I've just visited a brand that sells radio-control parts online under its own label. It wants a micro hobby servo for control surfaces, steering links and small robot joints, about 200,000 a year. Most of its returns are for stripped teeth, sloppy horns and units dead on arrival.

**Performance at 6 V**
- 0.137 N m stalled, and 0.039 N m as a lasting load
- 600 degrees a second unloaded
- No more than 4.7 W drawn when stalled
- It must also run from 4.8 V

Pulses of 500 to 2500 microseconds, every 20 ms, command 180 degrees of travel. A wrong pulse must not let the horn run round. Free play at the horn should stay within 3 degrees.

**What it must fit**
- Panel opening of 23 x 11.6 mm, slotted for the lead at the shaft end
- Two 2.0 mm mounting holes 27.5 mm apart on the centre line, with the output axis 8.25 mm from the nearer one
- The brand's horns: 28-tooth, 3.9 mm spline, 3 mm long, held by a 1.7 mm tapping screw. Take the load as acting on a 10 mm arm.
- Receivers with three 0.64 mm square pins at 2.54 mm pitch. The lead must be at least 200 mm long.

**Room and mass**
- At most 17 mm below the panel, 13 mm above it and 35 mm over the mounting ears
- At most 8.5 g with lead and plug

Units travel in small bags and get dropped on the bench, so one must still work after a 750 mm fall. Use is dry, with dust and grass about; water resistance isn't asked for.

The maker is a small-parts plastics moulder with hand-assembly benches. Its moulds open in two halves without slides, and its people don't sort parts to fit.

**Design reasoning**

**What a stalled horn does inside**

Stall sets the strength: 0.137 N m on a 10 mm arm is 13.7 N at the horn. With the arm pointing outward, the nearer mounting screw takes the most: 13.7 x 29.25 / 27.5 = 14.6 N. The lasting load is 28 percent of stall, so it matters for heat and wear more than for strength.

The panel opening sets the body. At 22.8 x 11.5 mm it leaves 0.1 mm at each end and 0.05 mm at each side. That is the widest section, at the bottom seam; the walls lean in by 0.5 degree above it.

**Motor upright, beside the sensor**

I choose a bought brushed motor, 10 x 8 x 12 mm, that stalls at 1.4 mN m and 0.78 A. That is 6 x 0.78 = 4.7 W. It stands upright at one end, with the position sensor beside it under the output shaft and all gears on a deck above both.

Laid along the case, motor and shaft take 14.3 mm. Inside 0.8 mm end walls that leaves 6.9 mm, too little for the 9 mm sensor. The sensor would have to move over the motor, and the first mesh would have to turn a corner.

The case has three parts, split across the shaft. A lengthwise split needs only two, but it would cut the output bearing and the deck's bores in half.

**Four stages on two axles**

The motor's 15,000 rpm and the wanted 600 degrees a second (100 rpm) call for about 150 : 1. Stages of 10:46, 14:46, 10:30 and 8:26 give 147 : 1. The wheels stack alternately on a fixed pin and on the output axis, 6.0 mm apart, and none exceeds 9.7 mm.

Three equal stages would save a gear. Each needs about 5.3 : 1, so a last wheel of the same diameter drops from module 0.35 to about 0.22. Even with the 0.95 mm of height saved, the root stress rises from 71 to 71 x (0.35/0.22) x (3.0/3.95) = 86 MPa. I keep four.

The last mesh works at a 4.59 mm radius, so it carries 0.137 / 0.00459 = 30 N. With a form factor of 0.4, its root sees 30 / (3.0 x 0.35 x 0.4) = 71 MPa. Moist glass-filled nylon bears about 105 MPa once (fatigue under repeated stalls is still to be worked out), while plain nylon or acetal would yield. The last three gears are therefore PA6-GF30. The motor pinion is plain nylon and the bottom gear acetal, because unlike plastics run better together in the fast meshes.

**Torque from motor to horn**

The motor offers 1.4 mN m x 147.4 = 0.206 N m before losses, so the train must pass 66 percent. I estimate 74 percent when greased, which gives 0.152 N m. The lasting load asks the motor for 0.039 / (147.4 x 0.74) = 0.36 mN m, a quarter of its stall torque.

**Plain bearings and a long lever**

A 4 x 7 x 2 mm ball bearing round the neck would reach into the path of the stop lug, which starts 2.75 mm from the axis, so the bearings are plain. The output gear's 3.96 mm neck runs in a 4.0 mm bore in the top cover, and a boss and an outer ring lengthen that bore to 1.65 mm. At the worst horn angle, mesh and horn together put about 39 N there: 39 / (3.96 x 1.35) = 7 MPa.

The gear's lower end is steadied by the sensor shaft, 1.4 mm across, which runs in the deck. The deck takes about 15 N, so the shaft bends to 15 x 3.9 / 0.27 = 220 MPa. Hardened 420 stainless yields above 1,000 MPa, an ample reserve.

The fixed pin is a bought hardened dowel, 1 x 10 mm. The last mesh bends it to about 500 MPa (33 N x 5.9 x 2.0 / 7.9 mm, over 0.098 mm³).

**Sensing the horn, and stopping it**

The potentiometer sits on the output axis, so it reads the horn and not the motor. Its 235 degrees over 10 bits make 0.23 degree a step. Its rotor floats and carries no load. Two crush ribs in the output gear's socket bite on the shaft's flat, so most of the scatter disappears without sorted parts.

If a pulse is wrong, a lug on the output gear meets blocks in the cover at 100 degrees each way. At stall that is 0.137 / 0.00375 = 37 N over 0.55 x 2.0 mm, or 33 MPa. A running motor strikes harder, and that blow has yet to be calculated. The controller must also cut a lasting stall before the motor overheats.

**Thin walls from two-part moulds**

At 200,000 a year, case and gears are injection moulded. The wheels, up to 9.7 mm across, and the 10 mm motor leave side walls of about 0.6 mm. Nylon flows into these more readily than ABS, so the case is PA6.

Every pocket, bore and stop faces a mould's opening direction, so no slide is needed. Gate marks on the wheels sit in wells under the running faces. The sensor shaft is headed from wire with its flats, hardened and ground.

**Board, wires and lead**

The 12.4 x 9.6 mm board lies beside the motor, between the bottom cover's lip and ribs in the middle case. The controller, a 1.8 A H-bridge and a 3.3 V regulator go on it, but aren't in the model yet. Three looped wires run to the sensor and two to the motor, long enough to solder outside the case. No wire crosses a moving joint. The 245 mm lead leaves through the bottom seam at the shaft end, where ridges squeeze its 1.0 mm cores by a fifth. The plug is bought.

**Assembly from both ends**

1. Press the pinion onto the motor and the shaft into the sensor.
2. Solder motor, sensor and lead to the board and test them on the bench, which catches dead units early.
3. Push motor and sensor into the middle case from below, then press in the pin.
4. Stack the first three gears with grease. Push the output gear onto the sensor shaft, with an anvil under the shaft's far end, and press on the top cover. The pin holds it for now.
5. Fold in the board, lay the lead in its notch, fit the bottom cover and drive four 1 x 17 mm screws into the top cover. Then sweep the output through its travel as a final test.

For service, the screws free the bottom cover and the board swings out on its wires.

**Checked against the brief**

- **Stall torque:** 0.152 N m calculated against 0.137; to be tested, since more friction uses up the margin.
- **Lasting torque:** about 20 MPa at the tooth roots; motor heating is to be tested.
- **Speed:** 15,000 / 147.4 = 102 rpm, or 611 degrees a second, before the gears' drag; to be tested, since the margin is only 2 percent. If it falls short, a 15:45 second stage gives 669, and still 0.139 N m.
- **Stalled power:** 6 x 0.783 = 4.70 W with the board's logic, right at the limit; to be tested, since motors vary; the controller must cap the current.
- **4.8 V running and pulse response:** to be tested once the controller's program is written.
- **Travel:** 180 degrees fit inside stops 200 degrees apart, but the pulse range rests on that program.
- **Free play:** under 2 degrees at the drawn sizes. Missed at the wide end of the bore limits, where the last mesh alone gives about 0.25 / 4.59 = 3.1 degrees. Those limits must be narrowed, core pins tuned to the drawn sizes and bores checked with pin gauges.
- **Room:** met, 15.4 mm below the panel, 11.2 above and 31.6 over the ears.
- **Opening:** fits as drawn, with only 0.1 mm to spare across and 0.2 mm along; to be tested, since nylon swells as it takes up moisture, and the mould must allow for that.
- **Mounting holes, horn spline and screw, plug:** met, with 2.0 mm holes at 27.5 mm, the nearer 8.25 mm from the axis; 28 teeth, 3.9 x 3.05 mm; 1.35 mm pilot; 2.54 mm pitch.
- **Lead:** met, 245 mm.
- **Mass:** about 7.5 g without the lead's cores, which add about 1 g; to be tested, since that is right at the limit. A 200 mm lead would save 0.2 g.
- **750 mm drop:** to be tested, above all on the thin walls.
- **Dust:** stepped seams hinder it except beside the gears and the motor, but nothing seals the shaft; to be tested.
- **Moulds without slides:** met.
- **No sorted parts:** to be tested; it depends on the tuned core pins, and the final sweep rejects any servo with sensor play.
- **Volume:** moulding and heading suit it; the bench time per servo is to be tested.

Several weak spots stay open. Plastic teeth remain the likeliest thing to break in a crash; the buyer must still say how hard a one. The pin bears on only 0.8 mm of the top cover, about 30 MPa at stall, so that socket and the stops need repeated stall tests. A widest socket on a thinnest shaft flat leaves some sensor play, which the final sweep must find until their limits are narrowed. There is no brake, so the horn holds only under power.

design.py (build123d, millimetres) builds the pieces and their assembly, and ends with product, the parts list, where each made piece names the folder of its shop programs. Its other words: bodies: what moves as one, the first standing still; joins: how the copies of a body hold; joints: a tree, each at 0 in the pose drawn; couples: gears, screws, belts and cables; cables: drawn only; order: each copy with the way it comes from, and how far; show: about six seconds of the product at work; stands: false if it is held, hung or bolted down; mounted: what a wall, door or bench holds; yearly: how many are made in a year; spec: the ratings, loads, sizes and flows of such a product; drives: what moves each axis; tools: tool points with their payload; tolerances: datums, sizes and fits that matter, by piece.

FILE: design.py
"""Micro servo of the 7.5 g class: brushed motor, four spur stages, potentiometer and control board in a three-part case."""

import math

from build123d import *


# Pieces are drawn with X along the case, Y across it and Z up the output shaft from the underside.

# Axes
OUTPUT_X = 5.5
PIN_X = -0.5
MOTOR_X = -6.1
TRAVEL = 90  # degrees each way, for pulses of 500 to 2500 microseconds
STOP_ANGLE = 100

# Outside of the case
LENGTH, WIDTH, CORNER_R = 22.8, 11.5, 1.0  # at the bottom seam, where the case is widest
DRAFT = 0.5  # degrees on the walls
EAR_TOP_Z, DECK_Z, TOWER_Z, TIP_Z = 16.6, 19.8, 23.2, 26.6
EDGE_R = 0.5
SLOPE_X, SLOPE_ANGLE, SLOPE_BLEND = -9.9, 8, 2
LARGE_LOBE_D, SMALL_LOBE_D = 11.4, 5.9
RING_D, RING_H, RING_R = 5.5, 0.35, 0.3
PIP_D, PIP_TOP_D, PIP_H = 2.0, 1.4, 0.4
DIMPLE_X, DIMPLE_D, DIMPLE_FLOOR_D, DIMPLE_DEPTH = 1.7, 1.3, 0.1, 0.25
EAR_SPAN, EAR_ROOT_W, EAR_TIP_W, EAR_T, EAR_R = 31.6, 8.9, 7.5, 1.2, 1.6
MOUNT_PITCH, MOUNT_D = 27.5, 2.0

# Walls, seams and screws
WALL, RIB, INSIDE_R = 0.8, 0.5, 0.2
BOTTOM_SEAM_Z, TOP_SEAM_Z = 1.6, 14.7
LIP_W, LIP_H, LIP_BREAK, SEAM_PLAY = 0.7, 0.6, 6.5, 0.02
LEAD_IN, LEAD_ANGLE = 0.3, 30  # at the mouth of each fit
SCREW_D, SCREW_L, SCREW_HEAD_D, SCREW_HEAD_H = 1.0, 17, 1.9, 0.83
SCREW_X, SCREW_Y, SCREW_SEAT_Z = 9.85, 4.25, 0.95
SCREW_CLEAR_D, SCREW_RECESS_D, SCREW_PILOT_D, SCREW_PILOT_Z = 1.2, 2.05, 0.8, 18.6
POST_R = 1.35

# Gear train from the motor to the output, 147 : 1
# Each stage is (module, pressure angle, pinion, wheel), and each gear (teeth, profile shift, addendum).
# Stalled, with all play taken up, the stages keep contact ratios of 1.30, 1.32, 1.29 and 1.15, and their roots carry 23, 48, 60 and 72 MPa.
STAGES = [
    (0.2, 20, (10, 0.3, 1), (46, -0.3, 1)),
    (0.2, 20, (14, 0.3, 1), (46, -0.3, 1)),
    (0.3, 20, (10, 0.35, 1), (30, -0.35, 1)),
    (0.35, 25, (8, 0.3, 0.9), (26, -0.155, 1)),
]
DEDENDUM, ROOT_ROUND = 1.25, 0.5  # modules; the round runs into the flanks without a notch
BACKLASH, RUNNING_PLAY = 0.035, 0.03  # with the neck's play they leave the output less than 2 degrees free
GEAR_DECK_Z = 14.4
WHEEL_Z = [14.55, 15.5, 16.75, 18.6]
WHEEL_FACE = [0.7, 1.0, 1.6, 3.0]
THRUST_GAP, END_PLAY = 0.02, 0.1  # under each gear, and over each of the two stacks
PRESS = 0.99  # a pressed bore over its shaft, which strains the nylon by 1 %
COLLAR_W, COLLAR_H = 0.35, 0.15
GATE_R, GATE_WELL_D, GATE_WELL_DEPTH = 2.2, 1.2, 0.25
WHEEL_ROOM_R, PINION_ROOM_R = 5.0, 2.2
PIN_D, PIN_L, PIN_Z = 1.0, 10, 13.0  # the pin stands on the floor of the deck's socket
PIN_BOSS_D, SEAT_Z, PIN_SOCKET_Z = 2.2, 21.9, 23.3  # the cover's socket has room for the longest pin of ISO 8734
SHAFT_BOSS_D, SHAFT_BOSS_FLAT = 3.0, 1.12
PINION_Z, PINION_L, PINION_CAP = 14.45, 2.0, 0.55

# Output gear
SPLINE_D, SPLINE_TEETH, SPLINE_DEPTH = 3.9, 28, 0.17  # 28-tooth 3.9 mm servo horn spline, its teeth
HORN_HOLE_D, HORN_HOLE_DEPTH = 1.35, 3.7  # for a 1.7 mm tapping screw, its depth
BEARING_D, JOURNAL_D = 4.0, 3.96
THRUST_D, BEARING_BOSS_D = 5.6, 5.2
LUG_INNER_R, LUG_R, LUG_GAPS, STOP_SPAN, TRACK_DEPTH = 2.75, 4.75, 3, 20, 0.2
HUB_D, RIM_D, WEB_T = 3.2, 6.0, 1.2

# Sensor shaft and potentiometer
SHAFT_D, SHAFT_L, SHAFT_FLAT, SHAFT_POINT = 1.4, 11.0, 1.1, 0.4
GEAR_FLAT_L, SOCKET_SPARE = 2.2, 0.3
CRUSH_RIB_R, CRUSH_RIB_H, CRUSH_RIB_PITCH = 0.12, 0.09, 0.7
POT_D, POT_H, POT_KEY, POT_POCKET_H, POT_GRIP = 9.0, 2.8, 3.8, 2.2, 0.02
POT_HUB_D, POT_HUB_L, POT_WIPER_D, POT_WIPER_T, POT_FLOAT = 3.0, 2.6, 6.0, 0.8, 0.1
POT_TAG_Y, POT_TAG_PITCH, POT_TAG_W, POT_TAG_L = -3.2, 1.5, 0.7, 1.2
HOOK_Y, HOOK_W, HOOK_T, HOOK_ROOT, HOOK_GAP = 4.45, 1.6, 0.45, 0.5, 0.4
BARB, BARB_H, BARB_ROOM = 0.32, 0.7, 0.15

# Motor
MOTOR_D, MOTOR_FLATS, MOTOR_L = 10.0, 8.0, 12.0
MOTOR_BOSS_D, MOTOR_BOSS_H, MOTOR_TAIL_D, MOTOR_TAIL_H = 4.0, 0.7, 3.0, 0.5
MOTOR_SHAFT_D, MOTOR_SHAFT_L = 1.0, 2.3
KNURL_D, KNURL_ROOT_D, KNURL_RIBS, KNURL_L = 1.04, 0.96, 12, 1.1
MOTOR_TAG_Y, MOTOR_TAG_L = 3.2, 0.5
ARMATURE_D, ARMATURE_L, ARMATURE_Z, AIR_GAP = 6.6, 6.5, -1.3, 0.2
COMMUTATOR_D, COMMUTATOR_L = 1.8, 2.0
TAG_W, TAG_T = 0.6, 0.2
POCKET_PLAY, MOTOR_END_PLAY, BUSH_PLAY = 0.02, 0.2, 0.04
PARTITION_Z = 7.0

# Board
BOARD_T, BOARD_PLAY, BOARD_LIFT = 0.8, 0.15, 0.15
BOARD_RIBS_X = (0, 7.6)
WIRE_HOLE_D = 0.55
MOTOR_PAD_X, MOTOR_PAD_Y = -0.1, 0.65
LEAD_PAD_X, LEAD_PAD_PITCH = 8.2, 1.2

# Lead and plug
CORE_D, WIRE_D, WIRE_BEND_R, WIRE_LOOP = 1.0, 0.5, 1.55, 4
PINCH_R, PINCH_H = 0.3, 0.1
LEAD_L, LEAD_BEND_R, COIL_TURNS, COIL_PITCH = 245, 3.6, 3, 1.1
PLUG_L, PLUG_W, PLUG_T, PLUG_PITCH, PLUG_PIN = 14.0, 7.9, 2.6, 2.54, 0.64  # JR servo plug on 0.64 mm square pins
CONTACT_L, CONTACT_W, PLUG_NOSE = 11.0, 1.6, 1.0

EAR_Z = EAR_TOP_Z - EAR_T
LIP_Z = TOP_SEAM_Z + LIP_H
LEAD_W = LEAD_IN * math.tan(math.radians(LEAD_ANGLE))
UNDER_DECK_Z = GEAR_DECK_Z - WALL
CEILING_Z = TOWER_Z - WALL
TRACK_Z = CEILING_Z + TRACK_DEPTH
POT_Z = UNDER_DECK_Z - POT_H
SOCKET_DEPTH = POT_Z + SHAFT_L + SOCKET_SPARE - WHEEL_Z[3]
LUG_ANGLE = LUG_GAPS * 360 / STAGES[3][3][0]
MOTOR_FLAT_X = MOTOR_X + MOTOR_FLATS / 2
BOARD_Z = BOTTOM_SEAM_Z + CORE_D / 2
SHOULDER_Z = BOARD_Z + BOARD_T + BOARD_LIFT
NOTCH_W = 3 * CORE_D + 0.2
SCREWS = [(i * SCREW_X, j * SCREW_Y) for i in (-1, 1) for j in (-1, 1)]
POT_TAGS = [(OUTPUT_X + k * POT_TAG_PITCH, POT_TAG_Y) for k in (-1, 0, 1)]
UP = (Align.CENTER, Align.CENTER, Align.MIN)
DOWN = (Align.CENTER, Align.CENTER, Align.MAX)
BEHIND = (Align.MAX, Align.CENTER)


def lean(height):
    """How far a drafted wall leans in over a height."""
    return abs(height) * math.tan(math.radians(DRAFT))


def level(z, down=False):
    return Plane((0, 0, z), x_dir=(1, 0, 0), z_dir=(0, 0, -1 if down else 1))


def polar(r, angle):
    return r * math.cos(angle), r * math.sin(angle)


def drafted(outline, start, end, radius=0.0, angle=DRAFT):
    """A prism of a flat outline from height start to height end, narrowing by the draft and rounded at its end."""
    plane = level(start, down=end < start)
    with BuildPart() as prism:
        extrude(plane * outline, abs(end - start), dir=plane.z_dir)
        draft(prism.faces().filter_by(Axis.Z, reverse=True), plane, angle)
        if radius:
            fillet(prism.faces().sort_by(Axis(plane.origin, plane.z_dir))[-1].edges(), radius)
    return prism.part


def lead_in(outline, z, way):
    """The taper of a lip's end or a pocket's mouth: the outline at height z, narrowing upward (way 1) or downward (way -1)."""
    return drafted(outline, z, z + way * LEAD_IN, angle=LEAD_ANGLE)


def case_outline(z, inset=0.0):
    """The outside of the case at height z, drawn in by inset."""
    inset += lean(z - BOTTOM_SEAM_Z)
    with BuildSketch() as outline:
        RectangleRounded(LENGTH - 2 * inset, WIDTH - 2 * inset, max(CORNER_R - inset, 0.2))
    return outline.sketch


def room_outline(z, inset=0.0, start=-LENGTH):
    """The inside of the walls at height z, round the screw posts, from x = start to the output end."""
    with BuildSketch() as outline:
        add(case_outline(z, WALL + inset))
        with Locations(*SCREWS):
            Circle(POST_R + inset, mode=Mode.SUBTRACT)
        fillet(outline.vertices(), 2 * INSIDE_R)
        with Locations((start, 0)):
            Rectangle(LENGTH, WIDTH, align=BEHIND, mode=Mode.SUBTRACT)
    return outline.sketch


def motor_outline(play=0.0):
    with BuildSketch() as outline:
        Circle(MOTOR_D / 2 + play)
        Rectangle(MOTOR_FLATS + 2 * play, 2 * MOTOR_D, mode=Mode.INTERSECT)
    return outline.sketch


def motor_pocket_outline():
    """The mouth of the motor's pocket, with a channel for each screw beside it."""
    taper = lean(UNDER_DECK_Z - BOTTOM_SEAM_Z)
    with BuildSketch() as outline:
        with Locations((MOTOR_X, 0)):
            add(motor_outline(POCKET_PLAY + taper))
        for x, y in SCREWS[:2]:
            SlotCenterPoint(((x + MOTOR_X) / 2, y / 2), (x, y), SCREW_CLEAR_D + 2 * (BUSH_PLAY + taper))
    return outline.sketch


def well_outline(inset):
    """The mouth of the middle case beside the motor, which takes the board and the bottom cover's lip."""
    return room_outline(BOTTOM_SEAM_Z, inset, MOTOR_FLAT_X + BOARD_PLAY)


def keyed_outline(diameter, flat):
    """A circle with one flat, which faces -X and lies that far from the centre."""
    with BuildSketch() as outline:
        Circle(diameter / 2)
        with Locations((-flat, 0)):
            Rectangle(diameter, diameter, align=BEHIND, mode=Mode.SUBTRACT)
    return outline.sketch


def pot_outline(play=0.0):
    return keyed_outline(POT_D + 2 * play, POT_KEY + play)


def barb_seats_outline():
    with BuildSketch() as outline:
        with Locations((OUTPUT_X, 0)):
            with GridLocations(1, 2 * HOOK_Y, 1, 2):
                Rectangle(HOOK_W + 2 * HOOK_GAP, WIDTH - 2 * WALL - 2 * HOOK_Y)
    return outline.sketch


def shaft_socket_outline(diameter):
    return keyed_outline(diameter, SHAFT_FLAT - SHAFT_D / 2)


def lead_notch():
    """The lead's way through the bottom seam, with a ridge in each half that pinches the cores by a fifth."""
    with BuildPart() as notch:
        with BuildSketch(Plane.XZ.shift_origin((LENGTH / 2 - WALL / 2, 0, BOTTOM_SEAM_Z))):
            Rectangle(5 * WALL, CORE_D)
            with GridLocations(1, CORE_D + 2 * (PINCH_R - PINCH_H), 1, 2):
                Circle(PINCH_R, mode=Mode.SUBTRACT)
        extrude(amount=NOTCH_W / 2, both=True)
    return notch.part


def sector(inner, outer, start, span):
    with BuildSketch() as outline:
        with BuildLine():
            arcs = [CenterArc((0, 0), r, start, span) for r in (inner, outer)]
            for end in (0, 1):
                Line(arcs[0] @ end, arcs[1] @ end)
        make_face()
    return outline.sketch


def gear_outline(module, angle, teeth, shift, addendum, phase):
    """Involute teeth with round roots; the first tooth stands phase pitches from +X."""
    alpha, pitch = math.radians(angle), 2 * math.pi / teeth
    base = module * teeth / 2 * math.cos(alpha)
    tip, root = (module * (teeth / 2 + shift + k) for k in (addendum, -DEDENDUM))
    foot = max(root + ROOT_ROUND * module, base)
    thickness = math.pi / 2 + 2 * shift * math.tan(alpha) - BACKLASH / module / 2

    def half_angle(r):
        roll = math.acos(min(base / r, 1))
        return thickness / teeth + math.tan(alpha) - alpha - math.tan(roll) + roll

    radii = [foot + (tip - foot) * (k / 4) ** 1.5 for k in range(5)]
    rising, falling = ([polar(r, side * half_angle(r)) for r in radii] for side in (-1, 1))
    with BuildLine() as tooth:
        Spline(rising)
        ThreePointArc(rising[-1], (tip, 0), falling[-1])
        Spline(falling[::-1])
        ThreePointArc(falling[0], polar(root, pitch / 2), polar(foot, pitch - half_angle(foot)))
    return Face(Wire([edge.rotate(Axis.Z, (k + phase) * 360 / teeth) for k in range(teeth) for edge in tooth.edges()]))


def pinion_outline(stage):
    module, angle, pinion, _ = STAGES[stage]
    return gear_outline(module, angle, *pinion, 0)


def wheel_outline(stage):
    module, angle, _, wheel = STAGES[stage]
    return gear_outline(module, angle, *wheel, 0.5)


def make_top_cover():
    with BuildPart() as cover:
        # Deck with its sloping strip and rounded edge, on a short skirt under the ears
        add(drafted(case_outline(EAR_Z), EAR_Z, DECK_Z))
        extrude(level(EAR_Z) * case_outline(EAR_Z), TOP_SEAM_Z - EAR_Z)
        with BuildSketch(Plane.XZ) as side:
            fall = (LENGTH / 2 + SLOPE_X) * math.tan(math.radians(SLOPE_ANGLE))
            Polygon((SLOPE_X, DECK_Z), (-LENGTH / 2, DECK_Z - fall), (-LENGTH / 2, 0), (LENGTH / 2, 0), (LENGTH / 2, DECK_Z), align=None)
            fillet(side.vertices().sort_by_distance((SLOPE_X, DECK_Z))[0], SLOPE_BLEND)
        extrude(amount=WIDTH, both=True, mode=Mode.INTERSECT)
        fillet([e for e in cover.edges() if e.bounding_box().min.Z > DECK_Z - EDGE_R and e.bounding_box().size.Y < WIDTH - CORNER_R], EDGE_R)
        # Keyhole tower, flush with both side walls
        with BuildPart() as tower:
            foot = DECK_Z - WALL
            with BuildSketch(level(foot)) as keyhole:
                for x, d in ((OUTPUT_X, LARGE_LOBE_D), (PIN_X, SMALL_LOBE_D)):
                    with Locations((x, 0)):
                        Circle(d / 2)
                add(case_outline(foot), mode=Mode.INTERSECT)
                fillet([v for v in keyhole.vertices() if abs(v.Y) > SMALL_LOBE_D / 2], 2 * EDGE_R)
            extrude(amount=TOWER_Z - foot)
            draft(tower.faces().filter_by(Axis.Z, reverse=True), level(foot), DRAFT)
            fillet(tower.edges().group_by(Axis.Z)[-1], EDGE_R)
        # Ring round the shaft, pip over the gear pin and the dimple between them
        with Locations((OUTPUT_X, 0, TOWER_Z)):
            Cylinder(RING_D / 2, RING_H, align=UP)
        fillet(cover.edges().group_by(Axis.Z)[-1], RING_R)
        with Locations((PIN_X, 0, TOWER_Z)):
            Cone(PIP_D / 2, PIP_TOP_D / 2, PIP_H, align=UP)
        with BuildSketch(Plane.XZ.shift_origin((DIMPLE_X, 0, TOWER_Z))):
            with BuildLine():
                rim, floor = (DIMPLE_D / 2, 0), (DIMPLE_FLOOR_D / 2, -DIMPLE_DEPTH)
                Polyline(rim, (0, 0), (0, -DIMPLE_DEPTH), floor)
                RadiusArc(floor, rim, DIMPLE_D)
            make_face()
        revolve(axis=Axis((DIMPLE_X, 0, 0), (0, 0, 1)), mode=Mode.SUBTRACT)
        # Mounting ears
        with BuildSketch(level(EAR_Z)) as ears:
            root = LENGTH / 2 - WALL / 2
            Polygon((root, -EAR_ROOT_W / 2), (EAR_SPAN / 2, -EAR_TIP_W / 2), (EAR_SPAN / 2, EAR_TIP_W / 2), (root, EAR_ROOT_W / 2), align=None)
            fillet(ears.vertices().group_by(Axis.X)[-1], EAR_R)
            with Locations((MOUNT_PITCH / 2, 0)):
                Circle(MOUNT_D / 2, mode=Mode.SUBTRACT)
            mirror(about=Plane.YZ)
        extrude(amount=EAR_T, dir=(0, 0, 1))
        # Gear room, scalloped for the wheels
        add(drafted(room_outline(TOP_SEAM_Z), TOP_SEAM_Z, DECK_Z - WALL, INSIDE_R), mode=Mode.SUBTRACT)
        for x, r, top in ((PIN_X, WHEEL_ROOM_R, DECK_Z - WALL), (OUTPUT_X, WHEEL_ROOM_R, TRACK_Z), (PIN_X, PINION_ROOM_R, CEILING_Z)):
            with BuildSketch(mode=Mode.PRIVATE) as scallop:
                with Locations(Location((x, 0), 180 * (x > 0))):
                    Circle(r)
            add(drafted(scallop.sketch, TOP_SEAM_Z, top, INSIDE_R), mode=Mode.SUBTRACT)
        # The roof keeps its full wall between the neck and the gear pin, outside the stop lug's track
        track = STOP_ANGLE + LUG_ANGLE / 2
        with BuildSketch(level(CEILING_Z)):
            with Locations((OUTPUT_X, 0)):
                add(sector(BEARING_D / 2, WHEEL_ROOM_R, track, 360 - 2 * track))
        extrude(amount=TRACK_DEPTH, dir=(0, 0, 1))
        # Bosses of the neck's bearing and the gear pin's socket, and two end stops
        with BuildSketch(level(SEAT_Z)):
            with Locations((PIN_X, 0)):
                Circle(PIN_BOSS_D / 2)
            with Locations((OUTPUT_X, 0)):
                Circle(BEARING_BOSS_D / 2)
                for way in (1, -1):
                    add(sector(BEARING_D / 2, WHEEL_ROOM_R, way * track, way * STOP_SPAN))
        extrude(amount=TRACK_Z - SEAT_Z, dir=(0, 0, 1))
        # Bearing of the output gear's neck
        bores = [(OUTPUT_X, 0, SEAT_Z, TIP_Z, BEARING_D, LEAD_IN), (PIN_X, 0, SEAT_Z, PIN_SOCKET_Z, PIN_D * PRESS, LEAD_W)]
        for x, y, mouth, end, d, lead in bores + [(*screw, TOP_SEAM_Z, SCREW_PILOT_Z, SCREW_PILOT_D, LEAD_IN) for screw in SCREWS]:
            with Locations((x, y, mouth)):
                Cylinder(d / 2, end - mouth, align=UP, mode=Mode.SUBTRACT)
                Cone(d / 2 + LEAD_W, d / 2, lead, align=UP, mode=Mode.SUBTRACT)
    return cover.part


def make_middle_case():
    """Holds motor and potentiometer under the gear deck."""
    depth, height = UNDER_DECK_Z - BOTTOM_SEAM_Z, TOP_SEAM_Z - BOTTOM_SEAM_Z
    partition_x = MOTOR_FLAT_X + POCKET_PLAY
    with BuildPart() as case:
        add(drafted(case_outline(BOTTOM_SEAM_Z), BOTTOM_SEAM_Z, TOP_SEAM_Z))
        add(lead_notch(), mode=Mode.SUBTRACT)
        add(drafted(motor_pocket_outline(), BOTTOM_SEAM_Z, UNDER_DECK_Z), mode=Mode.SUBTRACT)
        # Room of the electronics, with two ribs on each side wall that hold the board down
        add(drafted(room_outline(BOTTOM_SEAM_Z, 0, partition_x - 2 * WALL), BOTTOM_SEAM_Z, UNDER_DECK_Z, INSIDE_R), mode=Mode.SUBTRACT)
        with Locations((MOTOR_X, 0)):
            add(lead_in(motor_outline(LEAD_W + lean(depth)), BOTTOM_SEAM_Z, 1), mode=Mode.SUBTRACT)
        add(lead_in(well_outline(SEAM_PLAY - LEAD_W), BOTTOM_SEAM_Z, 1), mode=Mode.SUBTRACT)
        with BuildSketch(mode=Mode.PRIVATE) as rib:
            Rectangle(RIB + 2 * lean(depth), 2 * RIB)
        with Locations(*[(x, side * (WIDTH / 2 - WALL - lean(depth))) for x in BOARD_RIBS_X for side in (-1, 1)]):
            add(drafted(rib.sketch, UNDER_DECK_Z, SHOULDER_Z))
        # Partition against the motor's inner flat
        with BuildSketch(mode=Mode.PRIVATE) as partition:
            with Locations((partition_x + WALL, 0)):
                Rectangle(WALL, WIDTH - WALL, align=BEHIND)
        add(drafted(partition.sketch, UNDER_DECK_Z, PARTITION_Z, LEAD_IN))
        # Key wall and ribs that grip the potentiometer, and the boss of the gear pin
        with BuildSketch(level(UNDER_DECK_Z - POT_POCKET_H)):
            with Locations((OUTPUT_X, 0)):
                Rectangle(WIDTH, RIB)
                with GridLocations(2 * (BOARD_RIBS_X[1] - OUTPUT_X), 1, 2, 1):
                    Rectangle(RIB, WIDTH)
                add(pot_outline(-POT_GRIP), mode=Mode.SUBTRACT)
            with Locations((OUTPUT_X - POT_KEY + POT_GRIP, 0)):
                Rectangle(RIB, WIDTH, align=BEHIND)
            with Locations((PIN_X, 0)):
                Circle(PIN_BOSS_D / 2)
            add(case_outline(UNDER_DECK_Z, WALL / 2), mode=Mode.INTERSECT)
        extrude(amount=POT_POCKET_H)
        with Locations((OUTPUT_X, 0)):
            add(lead_in(pot_outline(LEAD_W - POT_GRIP), UNDER_DECK_Z - POT_POCKET_H, 1), mode=Mode.SUBTRACT)
        # Lip that locates the top cover
        lip = room_outline(TOP_SEAM_Z, SEAM_PLAY)
        extrude(level(TOP_SEAM_Z) * lip, LIP_H - LEAD_IN)
        add(lead_in(lip, LIP_Z - LEAD_IN, 1))
        # Sunk gear deck; three ribs are left, which brace it and the shaft's boss against the push of a horn
        with BuildSketch(level(GEAR_DECK_Z)):
            add(room_outline(TOP_SEAM_Z, SEAM_PLAY + LIP_W))
            with Locations((PIN_X, 0)):
                Circle(WHEEL_ROOM_R)
            with Locations((OUTPUT_X, 0)):
                Rectangle(HOOK_W + 2 * HOOK_GAP, WIDTH - 2 * WALL)
                with PolarLocations(WIDTH / 4, 3):
                    Rectangle(WIDTH / 2, RIB, mode=Mode.SUBTRACT)
        extrude(amount=LIP_Z - GEAR_DECK_Z, mode=Mode.SUBTRACT)
        # The lip is broken beside the bottom gear
        with Locations((PIN_X, 0, TOP_SEAM_Z)):
            Box(LIP_BREAK, WIDTH, LIP_H, align=UP, mode=Mode.SUBTRACT)
        # Thrust bosses of the bottom and centre gears
        with Locations((PIN_X, 0, GEAR_DECK_Z)):
            Cylinder(PIN_BOSS_D / 2, WHEEL_Z[0] - THRUST_GAP - GEAR_DECK_Z, align=UP)
        with BuildSketch(level(GEAR_DECK_Z)):
            with Locations((OUTPUT_X, 0)):
                add(keyed_outline(SHAFT_BOSS_D, SHAFT_BOSS_FLAT))
        extrude(amount=WHEEL_Z[1] - THRUST_GAP - GEAR_DECK_Z)
        # Slots for the potentiometer's hooks, and a sunk seat for each barb, which leaves it room to spring out
        with BuildSketch(level(UNDER_DECK_Z)):
            with Locations((OUTPUT_X, 0)):
                with GridLocations(1, 2 * HOOK_Y - HOOK_T - HOOK_GAP, 1, 2):
                    Rectangle(HOOK_W + HOOK_GAP, HOOK_T + HOOK_GAP + 2 * POCKET_PLAY)
        extrude(amount=WALL, mode=Mode.SUBTRACT)
        extrude(level(GEAR_DECK_Z) * barb_seats_outline(), -BARB_ROOM, mode=Mode.SUBTRACT)
        # Bores for the motor's boss, the sensor shaft, the gear pin and the screws
        for x, d in ((MOTOR_X, MOTOR_BOSS_D * PRESS), (OUTPUT_X, SHAFT_D + RUNNING_PLAY)):
            with Locations((x, 0, UNDER_DECK_Z)):
                Cylinder(d / 2, WHEEL_Z[1] - UNDER_DECK_Z, align=UP, mode=Mode.SUBTRACT)
                Cone(d / 2 + LEAD_W, d / 2, LEAD_IN, align=UP, mode=Mode.SUBTRACT)
        with Locations((PIN_X, 0, WHEEL_Z[0] - THRUST_GAP)):
            CounterSinkHole(PIN_D * PRESS / 2, PIN_D * PRESS / 2 + LEAD_W, WHEEL_Z[0] - THRUST_GAP - PIN_Z, 2 * LEAD_ANGLE)
        with Locations(*[(x, y, BOTTOM_SEAM_Z) for x, y in SCREWS]):
            Cone(SCREW_CLEAR_D / 2 + lean(depth), SCREW_CLEAR_D / 2 - lean(height - depth), height, align=UP, mode=Mode.SUBTRACT)
    return case.part


def make_bottom_cover():
    """A shallow tray that shuts the motor in and carries the board on its lip."""
    with BuildPart() as cover:
        add(drafted(case_outline(BOTTOM_SEAM_Z), BOTTOM_SEAM_Z, 0))
        extrude(level(BOTTOM_SEAM_Z) * motor_pocket_outline(), -MOTOR_END_PLAY, mode=Mode.SUBTRACT)
        extrude(level(BOTTOM_SEAM_Z) * well_outline(SEAM_PLAY), BOARD_Z - LEAD_IN - BOTTOM_SEAM_Z)
        add(lead_in(well_outline(SEAM_PLAY), BOARD_Z - LEAD_IN, 1))
        add(drafted(room_outline(BOTTOM_SEAM_Z, SEAM_PLAY + LIP_W), BOARD_Z, WALL, INSIDE_R), mode=Mode.SUBTRACT)
        add(lead_notch(), mode=Mode.SUBTRACT)
        with Locations(level(0, down=True)):
            with Locations(*SCREWS):
                CounterBoreHole(SCREW_CLEAR_D / 2, SCREW_RECESS_D / 2, SCREW_SEAT_Z)
    return cover.part


def compound_gear(stage, top, axle):
    """The wheel of one stage under the pinion of the next, with a thrust collar on top"""
    height, bore = top - WHEEL_Z[stage], axle + RUNNING_PLAY
    with BuildPart() as gear:
        extrude(wheel_outline(stage), WHEEL_FACE[stage])
        extrude(level(WHEEL_FACE[stage]) * pinion_outline(stage + 1), height - WHEEL_FACE[stage] - COLLAR_H)
        with Locations((0, 0, height)):
            Cylinder(bore / 2 + COLLAR_W, COLLAR_H, align=DOWN)
            Hole(bore / 2)
        Cone(bore / 2 + LEAD_W, bore / 2, LEAD_IN, align=UP, mode=Mode.SUBTRACT)
        # Well that keeps the gate's vestige under the wheel's face
        with Locations((-GATE_R, 0)):
            Cylinder(GATE_WELL_D / 2, GATE_WELL_DEPTH, align=UP, mode=Mode.SUBTRACT)
    return gear.part


def make_bottom_gear():
    return compound_gear(0, WHEEL_Z[2] - THRUST_GAP, PIN_D)


def make_centre_gear():
    return compound_gear(1, WHEEL_Z[3] - THRUST_GAP, SHAFT_D)


def make_top_gear():
    return compound_gear(2, SEAT_Z - END_PLAY, PIN_D)


def make_output_gear():
    shoulder, lug, neck, tip = (z - WHEEL_Z[3] for z in (SEAT_Z - END_PLAY, TRACK_Z - 1.5 * END_PLAY, TOWER_Z + RING_H, TIP_Z))
    bore = SHAFT_D * PRESS
    with BuildPart() as gear:
        extrude(wheel_outline(3), WHEEL_FACE[3])
        # Thrust collar, and the stop lug, which fills three tooth gaps that never come into mesh
        Cylinder(THRUST_D / 2, shoulder, align=UP)
        extrude(sector(LUG_INNER_R, LUG_R, -LUG_ANGLE / 2, LUG_ANGLE), lug, dir=(0, 0, 1))
        # Neck, spline and the pilot hole of the horn screw
        Cylinder(JOURNAL_D / 2, neck, align=UP)
        with BuildSketch(level(neck)):
            pitch = 2 * math.pi / SPLINE_TEETH
            tooth = [(-0.42, SPLINE_DEPTH), (-0.14, 0), (0.14, 0), (0.42, SPLINE_DEPTH)]
            Polygon(*[polar(SPLINE_D / 2 - sunk, (k + part) * pitch) for k in range(SPLINE_TEETH) for part, sunk in tooth], align=None)
        extrude(amount=tip - neck)
        with Locations((0, 0, tip)):
            Hole(HORN_HOLE_D / 2, HORN_HOLE_DEPTH)
        # Coring between hub and rim
        with BuildSketch(mode=Mode.PRIVATE) as coring:
            Circle(RIM_D / 2)
            Circle(HUB_D / 2, mode=Mode.SUBTRACT)
        add(drafted(coring.sketch, 0, WHEEL_FACE[3] - WEB_T, 2 * INSIDE_R), mode=Mode.SUBTRACT)
        # Gate well opposite the lug, so that the melt's weld line lies among the idle teeth
        with Locations((-RIM_D / 2, 0)):
            Box(1.5 * GATE_WELL_D, GATE_WELL_D, GATE_WELL_DEPTH, align=UP, mode=Mode.SUBTRACT)
        # Socket of the sensor shaft: round at its mouth, then a ramp up to the key, with two crush ribs that take up all play.
        # Floor and ramp stay clear of the shaft, so that a push on the horn goes through the centre gear into the deck
        with BuildSketch():
            add(shaft_socket_outline(bore))
            with Locations((SHAFT_D / 2 - SHAFT_FLAT + CRUSH_RIB_H - CRUSH_RIB_R, 0)):
                with GridLocations(1, CRUSH_RIB_PITCH, 1, 2):
                    Circle(CRUSH_RIB_R, mode=Mode.SUBTRACT)
        extrude(amount=SOCKET_DEPTH, mode=Mode.SUBTRACT)
        with Locations(level(0, down=True)):
            CounterSinkHole(bore / 2, bore / 2 + LEAD_W, SOCKET_DEPTH - GEAR_FLAT_L, 2 * LEAD_ANGLE)
        with Locations((0, 0, SOCKET_DEPTH - GEAR_FLAT_L)):
            Cone(bore / 2, bore / 2 - LEAD_IN, LEAD_IN, align=UP, mode=Mode.SUBTRACT)
    return gear.part


def make_motor_pinion():
    """Pressed on the knurl of the motor shaft until its closed end meets the shaft's"""
    bore = MOTOR_SHAFT_D * PRESS
    with BuildPart() as pinion:
        extrude(pinion_outline(0), PINION_L)
        with Locations((0, 0, PINION_L)):
            CounterSinkHole(bore / 2, bore / 2 + LEAD_W, PINION_L - PINION_CAP, 2 * LEAD_ANGLE)
    return pinion.part


def make_sensor_shaft():
    """Keys the output gear to the potentiometer by a flat at each end, and carries the centre gear"""
    with BuildPart() as shaft:
        Cylinder(SHAFT_D / 2, SHAFT_L, align=UP)
        chamfer(shaft.edges().filter_by(GeomType.CIRCLE), SHAFT_POINT)
        for z, length in ((0, POT_HUB_L), (SHAFT_L - GEAR_FLAT_L, GEAR_FLAT_L)):
            with Locations((SHAFT_D / 2 - SHAFT_FLAT, 0, z)):
                Box(SHAFT_D, SHAFT_D, length, align=(*BEHIND, Align.MIN), mode=Mode.SUBTRACT)
    return shaft.part


def make_gear_pin():
    with BuildPart() as pin:
        Cylinder(PIN_D / 2, PIN_L, align=UP)
        chamfer(pin.edges().filter_by(GeomType.CIRCLE), PIN_D / 10)
    return pin.part


def make_case_screw():
    with BuildPart() as screw:
        Cylinder(SCREW_HEAD_D / 2, SCREW_HEAD_H, align=UP)
        fillet(screw.edges().sort_by(Axis.Z)[-1], SCREW_HEAD_H / 2)
        with BuildSketch(level(SCREW_HEAD_H)):
            for turn in (0, 90):
                Rectangle(SCREW_D, SCREW_D / 4, rotation=turn)
        extrude(amount=-SCREW_HEAD_H / 2, mode=Mode.SUBTRACT)
        Cylinder(SCREW_D / 2, SCREW_L, align=DOWN)
        chamfer(screw.edges().sort_by(Axis.Z)[0], 0.3 * SCREW_D)
    return screw.part


def make_motor_stator():
    """Can, magnets and end cap with two solder tags; the front face is at z = 0"""
    with BuildPart() as stator:
        extrude(motor_outline(), -MOTOR_L)
        fillet(stator.edges().group_by(Axis.Z)[-1], 2 * INSIDE_R)
        Cylinder(MOTOR_BOSS_D / 2, MOTOR_BOSS_H, align=UP)
        with Locations((0, 0, -MOTOR_L)):
            Cylinder(MOTOR_TAIL_D / 2, MOTOR_TAIL_H, align=DOWN)
            with GridLocations(1, 2 * MOTOR_TAG_Y, 1, 2):
                Box(TAG_W, TAG_T, MOTOR_TAG_L, align=DOWN)
        with Locations((0, 0, ARMATURE_Z + AIR_GAP)):
            Cylinder(ARMATURE_D / 2 + AIR_GAP, ARMATURE_L + COMMUTATOR_L + 2 * AIR_GAP, align=DOWN, mode=Mode.SUBTRACT)
        with Locations((0, 0, MOTOR_BOSS_H)):
            Hole((MOTOR_SHAFT_D + BUSH_PLAY) / 2, MOTOR_BOSS_H + MOTOR_L + AIR_GAP)
    return stator.part


def make_motor_rotor():
    """Shaft with a knurled end, three-pole armature and commutator"""
    with BuildPart() as rotor:
        with BuildSketch(level(ARMATURE_Z)):
            Circle(ARMATURE_D / 2)
            with PolarLocations(ARMATURE_D / 2, 3):
                Rectangle(ARMATURE_D / 2, 3 * AIR_GAP, mode=Mode.SUBTRACT)
        extrude(amount=-ARMATURE_L)
        with Locations((0, 0, ARMATURE_Z - ARMATURE_L)):
            Cylinder(COMMUTATOR_D / 2, COMMUTATOR_L, align=DOWN)
        with Locations((0, 0, MOTOR_SHAFT_L)):
            Cylinder(MOTOR_SHAFT_D / 2, MOTOR_SHAFT_L + MOTOR_L, align=DOWN)
        chamfer(rotor.edges().sort_by(Axis.Z)[-1], LEAD_W)
        with BuildSketch(level(MOTOR_SHAFT_L - LEAD_IN - KNURL_L)):
            Polygon(*[polar((KNURL_D, KNURL_ROOT_D)[k % 2] / 2, k * math.pi / KNURL_RIBS) for k in range(2 * KNURL_RIBS)], align=None)
        extrude(amount=KNURL_L)
    return rotor.part


def make_potentiometer_body():
    """Keyed body with the carbon track, three solder tags and two snap hooks"""
    catch = POT_H + WALL
    with BuildPart() as body:
        extrude(pot_outline(), POT_H)
        Hole(POT_HUB_D / 2 + POT_FLOAT)
        with Locations((0, 0, POT_H / 2)):
            Cylinder(POT_WIPER_D / 2 + POT_FLOAT, POT_WIPER_T + 2 * POT_FLOAT, mode=Mode.SUBTRACT)
        with Locations(*[(x - OUTPUT_X, y) for x, y in POT_TAGS]):
            Box(POT_TAG_W, TAG_T, POT_TAG_L, align=DOWN)
        with Locations((0, 0, HOOK_ROOT)):
            with PolarLocations(HOOK_Y, 2, 90):
                Box(2 * (HOOK_T + HOOK_GAP), HOOK_W + 2 * HOOK_GAP, POT_H, align=UP, mode=Mode.SUBTRACT)
        with BuildSketch(Plane.YZ):
            back = HOOK_Y - HOOK_T
            Polygon((back, 0), (HOOK_Y, 0), (HOOK_Y, catch), (HOOK_Y + BARB, catch), (HOOK_Y - HOOK_T / 4, catch + BARB_H), (back, catch + BARB_H), align=None)
            mirror(about=Plane.YZ)
        extrude(amount=HOOK_W / 2, both=True)
    return body.part


def make_potentiometer_rotor():
    """Wiper carrier with a keyed bore; it floats in the body and follows the shaft, so that it carries no load"""
    with BuildPart() as rotor:
        Cylinder(POT_HUB_D / 2, POT_HUB_L, align=UP)
        with Locations((0, 0, POT_H / 2)):
            Cylinder(POT_WIPER_D / 2, POT_WIPER_T)
        extrude(shaft_socket_outline(SHAFT_D * PRESS), POT_H, mode=Mode.SUBTRACT)
    return rotor.part


def board_outline():
    return well_outline(BOARD_PLAY)


def make_control_board():
    """The bare board, with holes for the sensor wires"""
    with BuildPart() as board:
        extrude(board_outline(), BOARD_T)
        with Locations(*POT_TAGS):
            Hole(WIRE_HOLE_D / 2)
    return board.part


def make_plug_housing():
    """The wires enter at z = 0; two bevelled edges key it"""
    with BuildPart() as housing:
        with BuildSketch() as section:
            Rectangle(PLUG_T, PLUG_W)
            chamfer(section.vertices().group_by(Axis.X)[0], PLUG_T / 5)
        extrude(amount=PLUG_L)
        with GridLocations(1, PLUG_PITCH, 1, 3):
            Box(CONTACT_W, CONTACT_W, PLUG_L - PLUG_NOSE, align=UP, mode=Mode.SUBTRACT)
            Box(1.5 * PLUG_PIN, 1.5 * PLUG_PIN, PLUG_L, align=UP, mode=Mode.SUBTRACT)
            with Locations((PLUG_T / 2, 0, PLUG_L / 2)):
                Box(PLUG_T / 2, CONTACT_W, PLUG_L / 4, mode=Mode.SUBTRACT)
    return housing.part


def make_plug_contact():
    """Crimp socket"""
    with BuildPart() as contact:
        Box(CONTACT_W, CONTACT_W, CONTACT_L, align=UP)
        with Locations((0, 0, CONTACT_L)):
            Box(PLUG_PIN, PLUG_PIN, CONTACT_L / 2, align=DOWN, mode=Mode.SUBTRACT)
    return contact.part


POSE = Location((0, 0, WIDTH / 2), (90, 0, 0))
SHAFT_WAY, BACK_WAY = [0, -1, 0], [0, 1, 0]


def place(x=0.0, y=0.0, z=0.0, turn=(0, 0, 0)):
    return POSE * Location((x, y, z), turn)


def point(x, y, z):
    return [round(v, 3) for v in place(x, y, z).position]


# The lead leaves the end wall, turns back and lies in a coil behind the case with its plug inside
LEAD_TURN_X = LENGTH / 2 + 0.3
COIL_R = (LEAD_L - math.pi * (LEAD_BEND_R - COIL_TURNS**2 * COIL_PITCH)) / (2 * math.pi * COIL_TURNS + 1)
COIL_X, COIL_Y = LEAD_TURN_X + LEAD_BEND_R - COIL_R, COIL_R + 1.5
COIL_END_R = COIL_R - COIL_TURNS * COIL_PITCH
PLUG_PLACE = Location((COIL_X + COIL_END_R - LEAD_BEND_R - 1, COIL_Y + LEAD_BEND_R, PLUG_W / 2), (90, -90, 0))


def lead_core(k):
    """The way of one core from its pad to its contact: k is -1 for ground, 0 for supply and 1 for the signal."""
    high, low, socket = WIDTH / 2 + k * CORE_D, (1.5 + k) * CORE_D, PLUG_W / 2 + k * PLUG_PITCH
    way = [(point(LEAD_PAD_X, k * LEAD_PAD_PITCH, BOTTOM_SEAM_Z), [1, 0, 0])]
    way += [(point(x, k * CORE_D, BOTTOM_SEAM_Z), [1, 0, 0]) for x in (LENGTH / 2 - 1.5 * WALL, LEAD_TURN_X)]
    way += [([LEAD_TURN_X + LEAD_BEND_R, LEAD_BEND_R - BOTTOM_SEAM_Z, high], [0, 1, 0])]
    for eighth in range(8 * COIL_TURNS + 1):
        r, angle = COIL_R - COIL_PITCH * eighth / 8, eighth * math.pi / 4
        rise = max(0, eighth / 4 - 2 * COIL_TURNS + 1)
        x, y = polar(r, angle)
        way += [([COIL_X + x, COIL_Y + y, low + (socket - low) * (1 - math.cos(math.pi * rise)) / 2], [-math.sin(angle), math.cos(angle), 0])]
    way += [([COIL_X + COIL_END_R - LEAD_BEND_R - run, COIL_Y + LEAD_BEND_R, socket], [-1, 0, 0]) for run in (0, 1 + PLUG_L - PLUG_NOSE - CONTACT_L)]
    return [["case", [round(v, 2) for v in at], [round(v, 2) for v in heading]] for at, heading in way]


def wire(*stations):
    """A wire inside the case, through places and headings given along the case's own axes."""
    return [["case", point(*at), [x, -z, y]] for at, (x, y, z) in stations]


def sensor_wire(x, y):
    """From a tag of the potentiometer to its hole, with a loop that lets the board swing out."""
    r, tag, down = WIRE_BEND_R, POT_Z - POT_TAG_L, (0, 0, -1)
    return wire(((x, y, tag), down), *[((x, y + r + run, tag - r), (0, 1, 0)) for run in (0, WIRE_LOOP)],
                ((x, y + 2 * r + WIRE_LOOP, tag - 2 * r), down), *[((x, y + r + run, tag - 3 * r), (0, -1, 0)) for run in (WIRE_LOOP, 0)],
                ((x, y, tag - 4 * r), down), ((x, y, BOARD_Z + BOARD_T), down))


def motor_wire(side):
    """From a tag of the motor along the tray and back to its pad under the board: the loop lets both be soldered outside the case."""
    r, z, turn_x, along, back = WIRE_BEND_R, WALL + 0.8 * WIRE_D, MOTOR_PAD_X + WIRE_LOOP, (1, 0, 0), (-1, 0, 0)
    outer = side * (MOTOR_PAD_Y + 2 * r)
    return wire(((MOTOR_X + TAG_W / 2, side * MOTOR_TAG_Y, z), along), *[((x, outer, z), along) for x in (MOTOR_FLAT_X, turn_x)],
                ((turn_x + r, side * (MOTOR_PAD_Y + r), z), (0, -side, 0)), ((turn_x, side * MOTOR_PAD_Y, z), back),
                ((MOTOR_PAD_X, side * MOTOR_PAD_Y, BOARD_Z - WIRE_D / 2), back))

if __name__ == "__main__":
    screw, contact = make_case_screw(), make_plug_contact()
    assembly = Compound(children=[
        place() * make_middle_case(),  # Middle case-1
        place() * make_top_cover(),  # Top cover-1
        place() * make_bottom_cover(),  # Bottom cover-1
        *[place(x, y, SCREW_SEAT_Z, (180, 0, 0)) * screw for x, y in SCREWS],  # Case screw
        place(MOTOR_X, 0, UNDER_DECK_Z) * make_motor_stator(),  # Motor stator-1
        place(MOTOR_X, 0, UNDER_DECK_Z) * make_motor_rotor(),  # Motor rotor-1
        place(MOTOR_X, 0, PINION_Z + PINION_L, (180, 0, 0)) * make_motor_pinion(),  # Motor pinion-1
        place(PIN_X, 0, PIN_Z) * make_gear_pin(),  # Gear pin-1
        place(PIN_X, 0, WHEEL_Z[0]) * make_bottom_gear(),  # Bottom gear-1
        place(OUTPUT_X, 0, WHEEL_Z[1]) * make_centre_gear(),  # Centre gear-1
        place(PIN_X, 0, WHEEL_Z[2]) * make_top_gear(),  # Top gear-1
        place(OUTPUT_X, 0, WHEEL_Z[3]) * make_output_gear(),  # Output gear-1
        place(OUTPUT_X, 0, POT_Z) * make_sensor_shaft(),  # Sensor shaft-1
        place(OUTPUT_X, 0, POT_Z) * make_potentiometer_body(),  # Potentiometer body-1
        place(OUTPUT_X, 0, POT_Z) * make_potentiometer_rotor(),  # Potentiometer rotor-1
        place(0, 0, BOARD_Z) * make_control_board(),  # Control board-1
        PLUG_PLACE * make_plug_housing(),  # Plug housing-1
        *[PLUG_PLACE * Location((0, k * PLUG_PITCH, PLUG_L - PLUG_NOSE - CONTACT_L)) * contact for k in (-1, 0, 1)],  # Plug contact
    ])

MOTOR = "brushed DC motor M10, 10 x 8 x 12, knurled shaft, 6 V, 0.78 A and 1.4 mNm stalled, 15000 rpm"
POTENTIOMETER = "snap-in servo potentiometer 5k, 9 mm, floating hollow rotor for a 1.4 mm flatted shaft, 235 deg"
GREASE = "plastic-safe synthetic grease with PTFE, NLGI 1, 30 mg on all teeth and collars, the pin, the sensor shaft and the neck"
PLUG = "servo power lead with JR plug, 3 crimp contacts at 2.54 mm, 6 V 3 A"
CASE_FINISH, GEAR_FINISH = "#e2e2e2 plastic", "#f2f0e8 plastic"
STALL_TORQUE, RATED_TORQUE = 0.137, 0.039
TRAIN = [("motor", "Motor pinion-1", MOTOR_X), ("bottom gear", "Bottom gear-1", PIN_X), ("centre gear", "Centre gear-1", OUTPUT_X), ("top gear", "Top gear-1", PIN_X), ("output", "Output gear-1", OUTPUT_X)]
SCREW_NAMES = [f"Case screw-{k + 1}" for k in range(len(SCREWS))]
# Core pins and cavities are tuned to the drawn sizes; inside these limits no bearing binds, and gear pin, motor and pinion stay tight
BORE_LIMITS, NECK_LIMITS, SOCKET_LIMITS, MOTOR_SEAT_LIMITS = [-0.015, 0.055], [-0.055, 0.015], [-0.055, 0.01], [-0.07, 0]
# The output gear's glass-filled hub bears little stretch, so its socket may only grow; the crush ribs keep it tight on the shaft's flat
KEY_LIMITS, FLAT_LIMIT = [-0.005, 0.06], 0.05


def gauged(x, z, diameter, limits=BORE_LIMITS):
    return {"at": [x, 0, z], "d": diameter, "size": limits}


product = {
    "name": "Micro servo",
    "yearly": 200000,
    "pieces": {
        # The case is nylon, since ABS does not fill the 0.6 mm walls beside motor and wheels
        "Top cover": {"folder": "top_cover", "material": "PA6", "finish": CASE_FINISH},
        "Middle case": {"folder": "middle_case", "material": "PA6", "finish": CASE_FINISH},
        "Bottom cover": {"folder": "bottom_cover", "material": "PA6", "finish": CASE_FINISH},
        "Motor pinion": {"folder": "motor_pinion", "material": "PA6", "finish": GEAR_FINISH},
        "Bottom gear": {"folder": "bottom_gear", "material": "acetal (POM)", "finish": GEAR_FINISH},
        # The last three gears are glass-filled, since their teeth carry up to 72 MPa when the servo stalls; moist, this grade bears about 105
        "Centre gear": {"folder": "centre_gear", "material": "PA6-GF30", "finish": GEAR_FINISH},
        "Top gear": {"folder": "top_gear", "material": "PA6-GF30", "finish": GEAR_FINISH},
        "Output gear": {"folder": "output_gear", "material": "PA6-GF30", "finish": GEAR_FINISH},
        "Sensor shaft": {"folder": "sensor_shaft", "material": "stainless steel 420", "finish": "steel"},
        "Control board": {"folder": "control_board", "material": "FR4", "finish": "green plastic"},
        "Gear pin": {"bought": f"hardened dowel pin ISO 8734 {PIN_D:g} x {PIN_L}", "material": "bearing steel 100Cr6", "finish": "steel", "grams": 0.06},
        "Case screw": {"bought": f"TAPPING {SCREW_D:g}x{SCREW_L}"},
        "Motor stator": {"bought": MOTOR, "material": "steel", "finish": "zinc steel", "grams": 1.9},
        "Motor rotor": {"bought": MOTOR, "material": "steel", "finish": "copper", "grams": 0.8},
        "Potentiometer body": {"bought": POTENTIOMETER, "material": "PA6", "finish": "black plastic", "grams": 0.28},
        "Potentiometer rotor": {"bought": POTENTIOMETER, "material": "acetal (POM)", "finish": "white plastic", "grams": 0.07},
        "Plug housing": {"bought": PLUG, "material": "PA6", "finish": "black plastic", "grams": 0.2},
        "Plug contact": {"bought": PLUG, "material": "phosphor bronze", "finish": "gold", "grams": 0.06},
    },
    "tolerances": {
        **{name: {"features": [gauged(0, WHEEL_FACE[0], axle + RUNNING_PLAY)]} for name, axle in (("Bottom gear", PIN_D), ("Centre gear", SHAFT_D), ("Top gear", PIN_D))},
        "Motor pinion": {"features": [gauged(0, PINION_L / 2, MOTOR_SHAFT_D * PRESS, SOCKET_LIMITS)]},
        "Output gear": {"features": [gauged(0, CEILING_Z - WHEEL_Z[3], JOURNAL_D, NECK_LIMITS), gauged(0, 2 * LEAD_IN, SHAFT_D * PRESS, KEY_LIMITS)]},
        "Sensor shaft": {"features": [{"at": [SHAFT_D / 2 - SHAFT_FLAT, 0, SHAFT_L - GEAR_FLAT_L / 2], "place": FLAT_LIMIT}]},
        "Top cover": {"features": [gauged(OUTPUT_X, TOWER_Z, BEARING_D), gauged(PIN_X, CEILING_Z, PIN_D * PRESS, SOCKET_LIMITS)]},
        "Middle case": {"features": [gauged(OUTPUT_X, GEAR_DECK_Z, SHAFT_D + RUNNING_PLAY), gauged(PIN_X, UNDER_DECK_Z, PIN_D * PRESS, SOCKET_LIMITS),
                                     gauged(MOTOR_X, UNDER_DECK_Z + MOTOR_BOSS_H, MOTOR_BOSS_D * PRESS, MOTOR_SEAT_LIMITS)]},
    },
    "bodies": {
        "case": ["Middle case-1"],
        "output": ["Output gear-1", "Sensor shaft-1", "Potentiometer rotor-1"],
        "top gear": ["Top gear-1"],
        "centre gear": ["Centre gear-1"],
        "bottom gear": ["Bottom gear-1"],
        "motor": ["Motor rotor-1", "Motor pinion-1"],
    },
    # The motor's boss and the gear pin are light presses that only locate: the covers shut both in, and the motor's flats take its torque.
    # The pin also keeps the top cover on until the screws are in. The board lies shut in between lip, ribs and motor.
    "joins": [
        ["Motor pinion-1", "Motor rotor-1", "press"],
        ["Motor stator-1", "Middle case-1", "press"],
        ["Gear pin-1", "Middle case-1", "press"],
        ["Gear pin-1", "Top cover-1", "press"],
        ["Potentiometer body-1", "Middle case-1", "snap"],
        ["Sensor shaft-1", "Potentiometer rotor-1", "press"],
        ["Sensor shaft-1", "Output gear-1", "press"],
    ],
    # The range is the controller's; the lug meets its stops ten degrees further each way.
    "joints": [
        {"name": "output", "type": "hinge", "on": "case", "moves": "output", "at": point(OUTPUT_X, 0, TOWER_Z), "axis": SHAFT_WAY, "range": [-TRAVEL, TRAVEL]},
        *[{"name": name, "type": "hinge", "on": "case", "moves": name, "at": point(x, 0, z), "axis": SHAFT_WAY} for (name, _, x), z in zip(TRAIN, [PINION_Z, *WHEEL_Z[:3]])],
    ],
    "couples": [{"follows": fast[0], "drive": slow[0], "ratio": -wheel[0] / pinion[0], "between": [fast[1], slow[1]]} for fast, slow, (_, _, pinion, wheel) in zip(TRAIN, TRAIN[1:], STAGES)][::-1],
    # Greased (friction 0.12), teeth and bearings pass 74 %: 147 : 1 gives 0.152 N m from 1.4 mN m, and 0.10 s per 60 degrees from 15000 rpm
    "drives": [{"joint": "output", "by": ["Motor stator-1", "Motor rotor-1"], "rated": RATED_TORQUE, "peak": STALL_TORQUE, "speed": 600, "brake": False}],
    "tools": [{"on": "Output gear-1", "at": point(OUTPUT_X, 0, TIP_Z), "payload_kg": 0.4}],
    # Supply rail: 4.8 to 6 V from the host, 0.78 A stalled, by the red and brown cores to J1; the host stops the servo by cutting it.
    # Logic rail: 3.3 V, 3 mA, from the regulator U3, for the controller U1, the bridge's logic and the potentiometer.
    # Motor: H-bridge U2 (1.8 A), from the pads M1 by two wires to the motor's tags.
    # Potentiometer: three wires to RV1, its wiper to the controller's 10-bit analogue input.
    # Command: the orange core to J1, and through R1 to the controller, whose program is not part of this design.
    "cables": [
        *[{"d": CORE_D, "finish": f"{colour} plastic", "through": lead_core(k)} for k, colour in ((-1, "#5a3520"), (0, "#c8201a"), (1, "#f08a1c"))],
        *[{"d": WIRE_D, "finish": f"{colour} plastic", "through": sensor_wire(*tag)} for tag, colour in zip(POT_TAGS, ("red", "white", "black"))],
        *[{"d": WIRE_D, "finish": f"{colour} plastic", "through": motor_wire(side)} for side, colour in ((1, "red"), (-1, "black"))],
    ],
    # Motor, potentiometer and lead are soldered to the board and tested on the bench, before any of them goes into the case.
    # The board then lies beside the case on its wires, so that an anvil can back the sensor shaft while the output gear is pushed on.
    "order": [
        {"put": ["Middle case-1"]},
        {"group": "motor unit", "steps": [{"put": ["Motor stator-1", "Motor rotor-1"]}, {"put": ["Motor pinion-1"], "from": SHAFT_WAY, "travel": 4}]},
        {"put": ["@motor unit"], "from": BACK_WAY, "travel": 18},
        {"group": "sensor unit", "steps": [{"put": ["Potentiometer body-1", "Potentiometer rotor-1"]}, {"put": ["Sensor shaft-1"], "from": SHAFT_WAY, "travel": 5}]},
        {"put": ["@sensor unit"], "from": BACK_WAY, "travel": 23},
        {"put": ["Gear pin-1"], "from": SHAFT_WAY, "travel": 11},
        *[{"put": [copy], "from": SHAFT_WAY, "travel": 10} for _, copy, _ in TRAIN[1:]],
        {"put": ["Top cover-1"], "from": SHAFT_WAY, "travel": 13},
        {"put": ["Control board-1"], "from": BACK_WAY, "travel": 5},
        {"put": ["Plug housing-1", "Plug contact-1", "Plug contact-2", "Plug contact-3"], "from": [0, 0, 1], "travel": 15},
        {"put": ["Bottom cover-1"], "from": BACK_WAY, "travel": 5},
        {"put": SCREW_NAMES, "from": BACK_WAY, "travel": 20},
    ],
    "show": [{"move": {"output": angle}, "seconds": seconds} for angle, seconds in ((TRAVEL, 1.2), (-TRAVEL, 2), (TRAVEL / 2, 1.4), (-TRAVEL / 2, 0.9), (0, 0.5))],
    # In use the two ears are screwed to the host with the user's screws.
    "stands": False,
    "mounted": ["Top cover-1"],
    "spec": {"grams": 7.5, "volts": 6, "watts": 4.7, "drop_mm": 750, "lubricant": GREASE, "loads": [{"joint": "output", "newton_metres": STALL_TORQUE}]},
}
